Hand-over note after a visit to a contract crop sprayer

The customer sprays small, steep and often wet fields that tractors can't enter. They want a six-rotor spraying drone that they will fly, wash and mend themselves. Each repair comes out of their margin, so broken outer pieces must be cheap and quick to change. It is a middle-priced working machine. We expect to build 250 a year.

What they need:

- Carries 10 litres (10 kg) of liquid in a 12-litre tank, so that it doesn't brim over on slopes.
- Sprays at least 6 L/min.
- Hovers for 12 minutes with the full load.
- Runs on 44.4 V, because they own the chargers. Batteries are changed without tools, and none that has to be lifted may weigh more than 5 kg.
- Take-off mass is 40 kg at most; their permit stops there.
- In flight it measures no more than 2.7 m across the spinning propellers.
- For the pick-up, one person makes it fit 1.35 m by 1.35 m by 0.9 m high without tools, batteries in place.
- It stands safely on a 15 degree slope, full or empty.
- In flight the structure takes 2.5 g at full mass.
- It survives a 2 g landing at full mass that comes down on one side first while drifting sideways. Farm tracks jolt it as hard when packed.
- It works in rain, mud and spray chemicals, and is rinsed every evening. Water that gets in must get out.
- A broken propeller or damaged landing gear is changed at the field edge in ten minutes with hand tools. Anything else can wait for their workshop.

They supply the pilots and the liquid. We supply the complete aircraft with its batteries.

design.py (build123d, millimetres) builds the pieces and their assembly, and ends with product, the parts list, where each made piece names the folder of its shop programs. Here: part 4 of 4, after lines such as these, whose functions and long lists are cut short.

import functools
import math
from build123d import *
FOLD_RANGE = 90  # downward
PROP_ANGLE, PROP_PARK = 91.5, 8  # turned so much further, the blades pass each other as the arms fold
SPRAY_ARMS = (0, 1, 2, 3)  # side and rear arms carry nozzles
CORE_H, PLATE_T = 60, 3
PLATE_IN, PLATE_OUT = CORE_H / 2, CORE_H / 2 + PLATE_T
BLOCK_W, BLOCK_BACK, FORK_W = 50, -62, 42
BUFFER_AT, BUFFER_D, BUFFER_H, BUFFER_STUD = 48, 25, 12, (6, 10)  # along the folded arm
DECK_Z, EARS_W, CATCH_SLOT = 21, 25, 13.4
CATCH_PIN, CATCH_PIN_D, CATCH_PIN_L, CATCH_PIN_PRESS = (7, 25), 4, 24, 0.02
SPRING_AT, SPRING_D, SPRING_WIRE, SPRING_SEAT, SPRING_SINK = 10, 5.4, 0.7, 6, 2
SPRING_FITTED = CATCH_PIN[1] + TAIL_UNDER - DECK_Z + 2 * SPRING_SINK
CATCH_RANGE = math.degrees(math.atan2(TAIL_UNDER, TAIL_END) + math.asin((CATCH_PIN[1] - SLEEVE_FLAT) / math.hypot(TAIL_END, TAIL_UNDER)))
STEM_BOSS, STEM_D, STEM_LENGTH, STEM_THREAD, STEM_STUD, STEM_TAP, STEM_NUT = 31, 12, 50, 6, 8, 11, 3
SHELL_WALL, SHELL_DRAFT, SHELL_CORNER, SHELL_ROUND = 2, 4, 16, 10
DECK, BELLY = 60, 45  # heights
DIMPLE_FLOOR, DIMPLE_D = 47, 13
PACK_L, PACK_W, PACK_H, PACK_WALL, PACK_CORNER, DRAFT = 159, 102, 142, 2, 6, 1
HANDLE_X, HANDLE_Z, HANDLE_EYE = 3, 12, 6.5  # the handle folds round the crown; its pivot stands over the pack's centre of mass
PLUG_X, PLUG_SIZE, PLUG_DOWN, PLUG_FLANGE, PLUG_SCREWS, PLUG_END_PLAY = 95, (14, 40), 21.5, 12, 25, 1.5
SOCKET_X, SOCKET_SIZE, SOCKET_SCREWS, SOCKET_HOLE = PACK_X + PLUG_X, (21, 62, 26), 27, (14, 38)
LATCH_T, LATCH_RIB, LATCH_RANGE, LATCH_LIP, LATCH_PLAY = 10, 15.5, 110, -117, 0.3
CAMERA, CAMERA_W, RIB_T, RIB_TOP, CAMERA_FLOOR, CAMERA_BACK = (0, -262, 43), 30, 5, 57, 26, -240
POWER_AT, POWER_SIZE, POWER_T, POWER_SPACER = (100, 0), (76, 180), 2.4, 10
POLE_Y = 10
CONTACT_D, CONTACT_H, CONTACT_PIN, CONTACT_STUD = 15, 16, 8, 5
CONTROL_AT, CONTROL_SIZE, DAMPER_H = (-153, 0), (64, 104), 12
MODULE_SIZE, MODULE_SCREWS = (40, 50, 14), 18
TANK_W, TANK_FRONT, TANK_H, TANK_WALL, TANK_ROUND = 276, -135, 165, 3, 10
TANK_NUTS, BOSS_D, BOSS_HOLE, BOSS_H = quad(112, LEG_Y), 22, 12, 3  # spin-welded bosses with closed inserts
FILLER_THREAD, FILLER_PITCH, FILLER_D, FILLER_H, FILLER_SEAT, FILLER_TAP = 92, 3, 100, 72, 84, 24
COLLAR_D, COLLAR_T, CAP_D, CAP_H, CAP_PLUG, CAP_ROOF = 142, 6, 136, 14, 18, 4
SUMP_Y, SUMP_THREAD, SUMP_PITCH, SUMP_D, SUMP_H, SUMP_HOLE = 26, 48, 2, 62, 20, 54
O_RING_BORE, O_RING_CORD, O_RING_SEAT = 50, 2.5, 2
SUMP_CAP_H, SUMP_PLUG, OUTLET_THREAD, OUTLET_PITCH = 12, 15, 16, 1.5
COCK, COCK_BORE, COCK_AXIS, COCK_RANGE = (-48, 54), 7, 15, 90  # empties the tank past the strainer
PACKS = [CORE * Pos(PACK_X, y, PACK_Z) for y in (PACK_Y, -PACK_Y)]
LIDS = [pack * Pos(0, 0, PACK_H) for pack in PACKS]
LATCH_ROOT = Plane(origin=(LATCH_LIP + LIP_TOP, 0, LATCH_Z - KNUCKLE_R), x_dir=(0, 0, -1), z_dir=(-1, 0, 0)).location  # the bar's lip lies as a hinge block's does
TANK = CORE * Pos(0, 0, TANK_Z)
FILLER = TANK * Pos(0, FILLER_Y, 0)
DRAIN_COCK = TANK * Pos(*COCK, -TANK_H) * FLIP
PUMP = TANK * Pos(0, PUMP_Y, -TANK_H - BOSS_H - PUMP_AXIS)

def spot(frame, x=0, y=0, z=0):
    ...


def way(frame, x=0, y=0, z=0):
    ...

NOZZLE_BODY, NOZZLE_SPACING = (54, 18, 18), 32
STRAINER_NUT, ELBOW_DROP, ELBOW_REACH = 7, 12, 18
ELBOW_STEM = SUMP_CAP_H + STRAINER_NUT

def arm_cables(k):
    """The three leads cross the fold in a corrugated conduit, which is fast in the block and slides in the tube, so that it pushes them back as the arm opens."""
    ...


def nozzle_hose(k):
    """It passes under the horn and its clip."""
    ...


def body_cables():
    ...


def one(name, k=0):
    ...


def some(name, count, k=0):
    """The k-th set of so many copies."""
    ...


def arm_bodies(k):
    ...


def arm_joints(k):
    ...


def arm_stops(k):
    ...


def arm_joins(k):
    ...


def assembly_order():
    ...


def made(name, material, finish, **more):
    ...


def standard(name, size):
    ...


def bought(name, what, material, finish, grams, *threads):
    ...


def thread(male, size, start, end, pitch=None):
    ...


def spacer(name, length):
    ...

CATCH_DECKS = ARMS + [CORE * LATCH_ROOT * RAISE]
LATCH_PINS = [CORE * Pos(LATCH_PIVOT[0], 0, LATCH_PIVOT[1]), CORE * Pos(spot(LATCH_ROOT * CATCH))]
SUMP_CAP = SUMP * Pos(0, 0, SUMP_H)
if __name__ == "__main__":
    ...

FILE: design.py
    ALLOY, HARD_ALLOY, NYLON = "aluminium 6061-T6", "aluminium 7075-T6", "PA6-GF30"
    SPONGE = "foam"  # closed-cell EPDM sponge
    BLACK, CARBON, CHARCOAL, BLACK_PLASTIC = "#1c1c1c anodised", "#323232 anodised", "#262626 plastic", "#181818 plastic"
    MOTOR = "frameless brushless outrunner motor 7620, 36 slots 40 poles, 110 rpm/V, 2 kW, 70 A peak, sensorless"
    COCK_UNIT = "spin-weld drain cock, 7 mm bore, quarter turn, with hose barb"
    PUMP_UNIT = "brushless motor 48 V 100 W with diaphragm pump head 8 L/min at 3 bar, driver, Hall sensors and sealed plugs"
    module_taps = [thread(False, 3, (0, side * MODULE_SCREWS, 0), (0, side * MODULE_SCREWS, 6)) for side in (1, -1)]
    both_ends = lambda height: [thread(False, 3, 0, height / 2 - 0.4), thread(False, 3, height, height / 2 + 0.4)]
    product = {
        "name": "Hexacopter crop-spraying drone",
        "yearly": 250,
        "pieces": {
            **made("Lower plate", ALLOY, CARBON), **made("Top plate", ALLOY, CARBON), **made("Hinge block", ALLOY, BLACK),
            **made("Upper shell", "ASA", CHARCOAL), **made("Lower shell", "ASA", CHARCOAL),
            **made("Nose tray", "PA12", BLACK_PLASTIC), **made("Nose cover", "PA12", BLACK_PLASTIC), **made("Antenna foot", "PA12", "#050505 plastic"),
            **made("Power board", "FR4", "green"), **made("Flight controller", "FR4", "green"), **made("Light board", "FR4", "white"),
            **made("Battery bay", NYLON, BLACK_PLASTIC), **made("Battery case", "PC-ABS V0", "#303030 plastic"), **made("Battery lid", "PC-ABS V0", "#484848 plastic"),
            **made("Battery handle", "PA12", CHARCOAL), **made("Latch spine", "PA12", CHARCOAL), **made("Battery latch", "PA12", BLACK_PLASTIC), **made("Battery catch", HARD_ALLOY, BLACK, folder="arm_catch"),
            **made("Arm socket", ALLOY, BLACK), **made("Arm catch", HARD_ALLOY, "#808080 anodised"), **made("Catch spring", "stainless spring steel 301", "stainless steel"), **made("Arm tube", ALLOY, CARBON),
            **made("Pod top", "aluminium A380", "#1c1c1c paint"), **made("Pod bottom", "aluminium A380", "#1c1c1c paint"), **made("Light gasket", SPONGE, "black rubber"), **made("Light lens", "PC", "clear"),
            **made("Nozzle stem", ALLOY, BLACK, threads=[thread(True, 6, 0, -STEM_STUD)]),
            **made("Motor base", ALLOY, BLACK), **made("Motor bell", ALLOY, BLACK), **made("Motor shaft", "stainless steel 420", "stainless steel"),
            **made("Propeller CCW", NYLON, CHARCOAL), **made("Propeller CW", NYLON, CHARCOAL), **made("Propeller plate", ALLOY, BLACK),
            **made("Leg socket", ALLOY, BLACK), **made("Leg", HARD_ALLOY, CARBON), **made("Skid", HARD_ALLOY, CARBON), **made("Skid tee", NYLON, CHARCOAL), **made("Skid sleeve", "foam", "#050505 plastic"),
            **made("Tank", "HDPE", BLACK_PLASTIC), **made("Tank bearer", ALLOY, BLACK), **made("Cap gasket", SPONGE, "black rubber"),
            "Sump O-ring": {"bought": "ORING 50x2.5", "material": "rubber FKM", "finish": "black rubber"},

            **made("Filler neck", "HDPE", BLACK_PLASTIC, threads=[thread(False, FILLER_THREAD, FILLER_H, FILLER_H - FILLER_TAP, FILLER_PITCH)]),
            **made("Filler cap", "PP", "#e07f40 plastic", threads=[thread(True, FILLER_THREAD, -1.6 * FILLER_PITCH, -CAP_PLUG, FILLER_PITCH)]),
            **made("Sump neck", "HDPE", BLACK_PLASTIC, threads=[thread(False, SUMP_THREAD, SUMP_H - O_RING_SEAT, -TANK_WALL, SUMP_PITCH)]),
            **made("Sump cap", "PP", BLACK_PLASTIC, threads=[thread(True, SUMP_THREAD, -1.6 * SUMP_PITCH, -SUMP_PLUG, SUMP_PITCH)]),
            **standard("Frame screw, thread lock", "ISO7380 M4x10"), **standard("Bay screw, thread lock", "ISO7380 M4x10"), **standard("Nose screw, thread lock", "ISO7380 M4x10"),
            **standard("Nose tie screw, nylon patch", "ISO7380 M4x16"), **standard("Shell screw, nylon patch", "ISO7380 M4x8"), **standard("Camera screw, nylon patch", "ISO7380 M3x10"), **standard("Tee bolt", "ISO7380 M3x30"),
            **standard("Board screw, thread lock", "ISO4762 M3x6"), **standard("Socket screw, thread lock", "ISO4762 M3x8"), **standard("Controller screw, thread lock", "ISO4762 M3x8"), **standard("Lens screw, nylon patch", "ISO4762 M3x16"),
            **standard("Motor screw, thread lock", "ISO4762 M4x10"), **standard("Ear screw, thread lock", "ISO4762 M4x20"), **standard("Propeller screw, thread lock", "ISO4762 M4x20"),
            **standard("Pod screw, thread lock", "ISO4762 M4x30"), **standard("Leg bolt, thread lock", "ISO4762 M5x75"), **standard("Shaft screw, thread lock", "ISO4762 M5x10"), **standard("Tank screw, thread lock", "ISO4762 M5x12"),
            **standard("Tapping screw", "TAPPING 2.9x13"), **standard("Clinch nut", "CLINCH M4"), **standard("Hinge washer", "ISO7089 M5"), **standard("Catch pin", "ISO2338 4x24"),
            **standard("Spine screw", "ISO7380 M4x20"), **standard("Plug screw, nylon patch", "ISO7380 M3x8"), **standard("Latch nut", "ISO10511 M3"), **standard("Nozzle nut", "ISO4035 M6"),
            "Handle insert": {"bought": "INSERT M4x6"},
            **standard("Tee nut", "ISO10511 M3"), **standard("Spine nut", "ISO10511 M4"), **standard("Hinge nut", "ISO7040 M5"), **standard("Antenna nut", "ISO4035 M8"), **standard("Compass nut", "ISO4035 M12"),
            **standard("Bearing outer ring", "BEARING 6001"), **standard("Bearing inner ring", "BEARING 6001"),
            **spacer("Frame spacer", CORE_H), **spacer("Belly standoff", BELLY - SHELL_WALL - PLATE_OUT), **spacer("Deck standoff", DECK - SHELL_WALL - PLATE_OUT), **spacer("Wing standoff", DIMPLE_FLOOR - SHELL_WALL - PLATE_OUT),
            **bought("Board spacer", "hexagon standoff M3 x 10, female", ALLOY, "#b02020 paint", 0.6, *both_ends(POWER_SPACER)),
            **bought("Controller damper", "vibration mount 7 x 12 with M3 inserts", "silicone", "#3070c0 plastic", 1, *both_ends(DAMPER_H)),
            **bought("Leg spacer", "round spacer 10 x 5.3 x 60", ALLOY, "#b02020 paint", 9),
            **bought("Latch pin", "shoulder screw 4 x 25, M3, after ISO 7379", "stainless steel 304", "blackened steel", 3.5, thread(True, 3, -EARS_W - 0.2, -EARS_W - 7.2)),
            **bought("Handle screw, nylon patch", "low-head shoulder screw 5 x 5.5, M4", "stainless steel 304", "blackened steel", 2.2, thread(True, 4, 0, -5)),
            **bought("Preload washer", "wave washer for a 6001 bearing, 2.5 free, 60 N at 1", "stainless spring steel 301", "stainless steel", 0.4),
            **bought("Bearing spacer", "ground spacer sleeve 12 x 16 x 19", "stainless steel 304", "stainless steel", 13),
            **bought("Shaft washer", "large washer ISO 7093 M5", "stainless steel 304", "stainless steel", 1.5),
            **bought("Shaft shim", "shim ring 12 x 17 x 1", "stainless steel 304", "stainless steel", 0.9),
            **bought("Hinge pin", "shoulder screw 6 x 50, M5, after ISO 7379", "stainless steel 304", "blackened steel", 15, thread(True, 5, -BLOCK_W, -BLOCK_W - 9.5)),
            **bought("Tube rivet", "closed-end blind rivet 4 x 10, grip 3 to 5", "stainless steel 304", "blackened steel", 1.2),
            **bought("Fold buffer", "rubber buffer 25 x 12, 70 Shore A, on a steel plate with an M6 stud", "rubber CR", "black rubber", 14, thread(True, BUFFER_STUD[0], 0, -BUFFER_STUD[1])),
            "Arm clip": {"bought": "plastic-coated spring tool clip for 41 mm, 1.2 x 25", "material": "stainless spring steel 301", "finish": BLACK_PLASTIC, "grams": 31, "flexible": True},
            **bought("Conduit bung", "sealing bung for a 25 mm bore and 16 mm corrugated conduit", "rubber EPDM", "black rubber", 6),
            **bought("Root seal", "self-adhesive closed-cell sponge tape 1.5 x 7", SPONGE, "black rubber", 0.3),
            **bought("Bay seal", "closed-cell sponge edge seal for a 2 mm panel", SPONGE, "black rubber", 10),
            **bought("Hinge bush", "polymer plain bush 6 x 8 x 10, bore E10 once pressed in", "acetal (POM)", "grey plastic", 0.3),
            **bought("Release pin", "ball-lock quick-release pin 5 x 24", "stainless steel 304", "stainless steel", 12),
            **bought("Skid plug", "ribbed end plug for 18 mm tube", "TPE", "black rubber", 2),
            **bought("Hose tie", "cable tie 3.6 x 200, weatherproof", "PA6", "#323232 plastic", 0.6),
            **bought("Cable grommet", "open grommet for a 16 mm hole", "rubber EPDM", "black rubber", 1),
            **bought("Compass grommet", "open grommet for a 12 mm hole", "rubber EPDM", "black rubber", 0.6),
            **bought("Tank grommet", "sealing grommet for a 16 mm hole and a 12 mm fitting", "rubber FKM", "black rubber", 1),
            **bought("Lead bush", "cable bush 16 x 13 x 12", "silicone", "black rubber", 1),
            **bought("Tank boss", "spin-weld boss 22 mm with a closed stainless M5 insert", "HDPE", BLACK_PLASTIC, 5, thread(False, 5, BOSS_H, BOSS_H - 11)),
            **bought("Drain cock", COCK_UNIT, "HDPE", BLACK_PLASTIC, 8), **bought("Drain lever", COCK_UNIT, "PP", BLACK_PLASTIC, 3),
            **bought("Motor stator", MOTOR, "copper", "#2a1c14 paint", 400), **bought("Magnet ring", MOTOR, "mild steel S235", "#1c1c1c paint", 175),
            **bought("Speed controller", "potted brushless speed controller 60 V 80 A with lamp output and a socket for every lead", ALLOY, "aluminium", 80),
            **bought("Bullet plug", "sleeved bullet plug 5.5 mm, 100 A", "copper", "black rubber", 2),
            **bought("Arm plug", "XT90 plug and board socket 45 A, 90 A peak", "PA6", "yellow plastic", 16),
            **bought("Board contact", "solder-in lamella socket for an 8 mm pin, 250 A, in an insulating funnel, floats 1.5", "copper", "silver", 10),
            **bought("Contact pin", "silver-plated sleeved contact pin 8 x 43 with hexagon and M5 stud, 250 A", "copper", "silver", 22, thread(True, CONTACT_STUD, 0, 7)),
            **bought("Current sensor", "Hall ring current sensor 300 A", "PA6", "blue plastic", 8),
            **bought("Power module", "step-down regulator module 60 V to 12 V 5 A and 5 V 5 A, with battery data input", ALLOY, "aluminium", 55, *module_taps),
            **bought("Link module", "4G/5G data and video link 12 V 6 W", ALLOY, "aluminium", 60, *module_taps),
            **bought("Remote receiver", "remote control receiver 5 V 0.3 W", "ABS", BLACK_PLASTIC, 14),
            **bought("RTK receiver", "two-band RTK positioning receiver 5 V 0.6 W", "ABS", "grey plastic", 35),
            **bought("RTK antenna", "two-band satellite antenna 58 mm", "ASA", CHARCOAL, 45),
            **bought("Compass antenna", "satellite receiver puck with compass, DroneCAN, 5 V 0.4 W", "ASA", CHARCOAL, 55, thread(True, 12, 0, -11)),
            **bought("Stub antenna", "stub antenna with M8 foot", "TPU", "#050505 plastic", 12, thread(True, 8, 0, -10)),
            **bought("Camera", "pilot's camera 12 V 2 W", "ABS", "#050505 plastic", 35, *[thread(False, 3, (side * CAMERA_W / 2, 0, 0), (side * (CAMERA_W / 2 - 6), 0, 0)) for side in (1, -1)]),
            **bought("Radar", "millimetre-wave obstacle radar 5 V 1.5 W", "ASA", BLACK_PLASTIC, 45),
            **bought("Range sensor", "time-of-flight height sensor 5 V 0.3 W", "ABS", BLACK_PLASTIC, 6),
            **bought("Cell stack", "lithium polymer battery 12S 44.4 V 16 Ah with fuse, thermistor and protection board that is keyed on and off, pre-charges, joins a live bus only within 0.5 V and then conducts both ways", "aluminium 1050-H14", "aluminium", 4050),
            **bought("Battery button", "self-adhesive sealing key cap 20 x 7, 1.5 travel", "silicone", "#050505 plastic", 1),
            **bought("Battery plug", "battery plug 250 A with data pins", "PA6", "yellow plastic", 45, *[thread(False, 3, (0, side * PLUG_SCREWS, PACK_WALL), (0, side * PLUG_SCREWS, PACK_WALL + 8)) for side in (1, -1)]),
            **bought("Battery socket", "floating battery socket 250 A with data pins, drain and panel gasket", "PA6", BLACK_PLASTIC, 50,
                     *[thread(False, size, (0, side * y, z), (0, side * y, z + 8)) for size, y, z in ((3, SOCKET_SCREWS, 0), (CONTACT_STUD, POLE_Y, -8)) for side in (1, -1)]),
            **bought("Pump housing", PUMP_UNIT, NYLON, BLACK_PLASTIC, 480), **bought("Pump rotor", PUMP_UNIT, "stainless steel 420", "stainless steel", 170),
            **bought("Flow meter", "turbine flow meter 0.5 to 10 L/min 5 V", "acetal (POM)", "white plastic", 35),
            **bought("Manifold", "push-in manifold, one inlet and five outlets, 8 mm", "acetal (POM)", BLACK_PLASTIC, 45),
            **bought("Agitator jet", "push-in tank jet 12 mm, 0.7 L/min at 3 bar", "PP", BLACK_PLASTIC, 9),
            **bought("Level switch", "push-in upright float switch 12 mm, 5 V", "PP", "white plastic", 12),
            **bought("Breather valve", "push-in two-way tank breather 12 mm, lets in 10 L/min of air at 2 mbar and blows off at 10 mbar", "PP", BLACK_PLASTIC, 4),
            **bought("Filler screen", "filler basket of stainless mesh 87 mm", "stainless steel 316", "stainless steel", 30),
            **bought("Strainer", "suction strainer of stainless mesh 34 mm, M16 x 1.5", "stainless steel 316", "stainless steel", 25, thread(False, OUTLET_THREAD, 0, -STRAINER_NUT, OUTLET_PITCH)),
            **bought("Outlet elbow", "push-in swivel elbow M16 x 1.5 with sealing ring, for 12 mm hose", "PP", BLACK_PLASTIC, 10, thread(True, OUTLET_THREAD, 0, -ELBOW_STEM, OUTLET_PITCH)),
            **bought("Nozzle body", "twin nozzle body with anti-drip valve, on an M6 stud", "acetal (POM)", BLACK_PLASTIC, 32, thread(True, 6, 0, STEM_STUD + STEM_NUT),
                     *[thread(True, 12, (side * NOZZLE_SPACING / 2, 0, -NOZZLE_BODY[2]), (side * NOZZLE_SPACING / 2, 0, -NOZZLE_BODY[2] - 8)) for side in (1, -1)]),
            **bought("Nozzle", "flat fan nozzle 110-025, clamped at its angle by a screw cap, 0.88 L/min at 2.4 bar", "acetal (POM)", "#5a3a7a plastic", 5, thread(False, 12, 0, -8)),
        },
        "bodies": {"frame": [], **{name: parts for k in range(6) for name, parts in arm_bodies(k).items()}, "pump": ["Pump rotor-1"], "latch": ["Battery latch-1"], "battery catch": ["Battery catch-1"],
                   "filler cap": ["Filler cap-1"], "drain": ["Drain lever-1"], **{f"handle {k + 1}": [one("Battery handle", k)] for k in range(2)},
                   **{f"battery {k + 1}": [one(name, k) for name in ("Battery case", "Battery lid", "Battery button", "Cell stack", "Battery plug")]
                      + [copy for name in ("Plug screw, nylon patch", "Handle insert", "Handle screw, nylon patch") for copy in some(name, 2, k)] for k in range(2)}},
        "joins": [
            *[join for k in range(6) for join in arm_joins(k)],
            *[[nut, "Lower plate-1", "press"] for nut in some("Clinch nut", 10)], ["Bay seal-1", "Upper shell-1", "glue"],
            ["RTK antenna-1", "Antenna foot-1", "glue"], ["Cap gasket-1", "Filler neck-1", "press"],
            ["Remote receiver-1", "Lower plate-1", "glue"], ["RTK receiver-1", "Lower plate-1", "glue"],  # on foam tape
            ["Radar-1", "Nose tray-1", "glue"], ["Range sensor-1", "Nose tray-1", "glue"],
            *[[one(name, k), one("Battery case", k), how] for k in range(2) for name, how in (("Battery lid", "weld"), ("Cell stack", "glue"), ("Battery plug", "glue"))],
            *[[one("Battery button", k), one("Battery lid", k), "glue"] for k in range(2)], *[[one("Handle insert", k), one("Battery lid", k // 2), "press"] for k in range(4)],
            *[[contact, "Power board-1", "solder"] for contact in some("Board contact", 4)],
            *[[one("Current sensor", k), one("Battery socket", k), "glue"] for k in range(2)],
            *[[one(name, k), one("Skid", k // 2), how] for k in range(4) for name, how in (("Skid tee", "glue"), ("Skid sleeve", "press"), ("Skid plug", "press"))],
            *[[one("Release pin", k), one("Leg socket", k), "snap"] for k in range(4)],  # its balls lock until the button is pressed
            *[[fitting, "Tank-1", "weld"] for fitting in some("Tank boss", 10) + ["Filler neck-1", "Sump neck-1", "Drain cock-1"]],
            *[[seal, "Tank-1", "press"] for seal in some("Tank grommet", 3)], ["Cable grommet-1", "Nose tray-1", "press"], ["Compass grommet-1", "Top plate-1", "press"],
            ["Agitator jet-1", "Tank grommet-1", "press"], ["Level switch-1", "Tank grommet-2", "press"], ["Breather valve-1", "Tank grommet-3", "press"],
            ["Filler screen-1", "Filler neck-1", "rests"],
            ["Flow meter-1", "Pump housing-1", "press"]],  # a push-in stem, gripped by the port's collet
        "joints": [
            *[joint for k in range(6) for joint in arm_joints(k)],
            {"name": "pump", "type": "hinge", "on": "frame", "moves": "pump", "at": spot(PUMP), "axis": [1, 0, 0]},
            {"name": "battery catch", "type": "hinge", "on": "frame", "moves": "battery catch", "at": spot(LATCH_PINS[1]), "axis": way(LATCH_ROOT, y=1), "range": [0, CATCH_RANGE]},
            {"name": "latch", "type": "hinge", "on": "frame", "moves": "latch", "at": spot(LATCH_PINS[0]), "axis": [0, 1, 0], "range": [0, LATCH_RANGE],
             "after": {"battery catch": CATCH_RANGE}, "holds_by": ["Battery catch-1", "Battery latch-1"]},
            *[{"name": f"handle {k + 1}", "type": "hinge", "on": f"battery {k + 1}", "moves": f"handle {k + 1}", "at": spot(LIDS[k], HANDLE_X, 0, HANDLE_Z), "axis": [0, -1, 0], "slack": True} for k in range(2)],
            {"name": "drain", "type": "hinge", "on": "frame", "moves": "drain", "at": spot(DRAIN_COCK, z=COCK_AXIS), "axis": [1, 0, 0], "range": [0, COCK_RANGE], "holds_by": ["Drain lever-1", "Drain cock-1"]},
            # A pack is held by its weight, its plug and the latch; a hand only lifts it
            *[{"name": f"battery {k + 1}", "type": "slide", "on": "frame", "moves": f"battery {k + 1}", "at": spot(PACKS[k]), "axis": [0, 0, 1], "range": [0, 100], "comes_out": True, "holds_by": "hand",
               "after": {"battery catch": CATCH_RANGE, "latch": LATCH_RANGE}} for k in range(2)],
            {"name": "filler cap", "type": "screw", "on": "frame", "moves": "filler cap", "at": spot(FILLER), "axis": [0, 0, 1], "pitch": FILLER_PITCH, "range": [0, 2160], "comes_out": True}],
        "stops": [*[stop for k in range(6) for stop in arm_stops(k)],
                  *[{"joint": "latch", "at": at, "between": ["Battery latch-1", "Latch spine-1"]} for at in (0, LATCH_RANGE)],
                  {"joint": "battery catch", "at": 0, "between": ["Battery catch-1", "Battery latch-1"]}, {"joint": "battery catch", "at": CATCH_RANGE, "between": ["Battery catch-1", "Latch spine-1"]},
                  *[{"joint": "drain", "at": at, "between": ["Drain lever-1", "Drain cock-1"]} for at in (0, COCK_RANGE)]],
        "bends": [[one("Arm clip", k), one("Arm socket", k)] for k in range(6)],
        "springs": [{"copy": one("Catch spring", k), "from": [base, spot(CATCH_DECKS[k], CATCH_PIN[0] + SPRING_AT, 0, DECK_Z - SPRING_SINK)],
                     "to": [catch, spot(CATCH_DECKS[k], CATCH_PIN[0] + SPRING_AT, 0, DECK_Z - SPRING_SINK + SPRING_FITTED)]}
                    for k, (base, catch) in enumerate([(f"arm {n}", f"catch {n}") for n in range(1, 7)] + [("frame", "battery catch")])],
        "drives": [*[{"joint": f"rotor {k + 1}", "by": [one("Motor stator", k), one("Magnet ring", k)], "rated": 3.5, "peak": 6, "speed": 4200 * 6, "brake": False} for k in range(6)],
                   {"joint": "pump", "by": ["Pump housing-1", "Pump rotor-1"], "rated": 0.25, "peak": 0.5, "speed": 3000 * 6, "brake": False}],
        "tools": [{"on": "Tank-1", "at": spot(TANK, z=-TANK_H / 2), "payload_kg": 10}],
        "carries": [{"on": ["Tank-1"], "newtons": 100}],
        "balances": True,
        # 44.4 V, 115 A in hover and 420 A at the motors' peak: two packs, 210 A each at most, through 250 A sockets and contact pins and 300 A Hall rings to the power board.
        #   A pack's plug is dead until it is seated and its button is pressed. Its board then pre-charges a dead bus, and joins a live one only within 0.5 V, so that a full pack can't charge a flat one.
        #   Once on, it conducts both ways: the cells take what the motors give back as they brake.
        #   Rotor motors 1 to 6, 19 A each in hover and 70 A at 6 N m: XT90 plug, 10 AWG pair in the tube, 80 A controller in the pod, three phase leads, all on 100 A bullet plugs. They need no encoder and have no brake.
        #   Pump, 2.3 A: fused pair from the power board to its own driver. Power module, 2 A: fused pair from the power board.
        # 12 V, 0.15 A a pod: the speed controller's lamp output, three-core lead to the ring light.
        # 12 V, 5 A: power module to link module by its own lead, and on to the camera in the video lead. 5 V, 5 A: power module to the flight controller, and through a resettable fuse each
        #   to radar, range sensor, RTK receiver, compass, remote receiver, and flow meter with level switch; throttle and lamp signals to each pod, throttle and speed to and from the pump.
        # Water, 7.7 L/min at 3 bar: strainer, pump, flow meter, manifold; 7 L/min to eight nozzles, the rest to the jet. The breather lets air in and out.
        # Stop: disarming on the remote cuts all throttles; the packs' buttons, or pulling the packs, isolate the aircraft.
        "cables": [*[c for k in range(6) for c in arm_cables(k)], *[nozzle_hose(k) for k in SPRAY_ARMS], *body_cables()],
        "order": assembly_order(),
        "show": [{"move": {**{f"rotor {k + 1}": 1080 * (-1) ** k + PROP_PARK for k in range(6)}, "pump": 1080}, "seconds": 3, "steady": True}, {"light": True, "seconds": 0.3},
                 {"move": {f"catch {k + 1}": CATCH_RANGE for k in range(6)}, "seconds": 0.3}, {"move": {f"fold {k + 1}": FOLD_RANGE for k in range(6)}, "seconds": 1.2},
                 {"move": {f"fold {k + 1}": 0 for k in range(6)}, "seconds": 1}, {"move": {f"catch {k + 1}": 0 for k in range(6)}, "seconds": 0.3}],
        "spec": {"grams": 30800, "volts": 44.4, "watts": 5100, "run_hours": 0.2, "use": "outdoor, wet", "rpm": 4200,
                 "loads": [{"joint": "fold 1", "newton_metres": 91}],  # 2.5 g at 40 kg
                 "flows": [{"of": "water", "bar": 0.03, "in": spot(FILLER, z=-60), "out": spot(SUMP_CAP, ELBOW_REACH - 1, 0, SUMP_CAP_H + ELBOW_DROP)},
                           {"of": "water", "bar": 0.03, "in": spot(FILLER, z=-60), "out": spot(DRAIN_COCK, z=40), "open": {"drain": COCK_RANGE}, "shut": {"drain": 0}}]},
    }
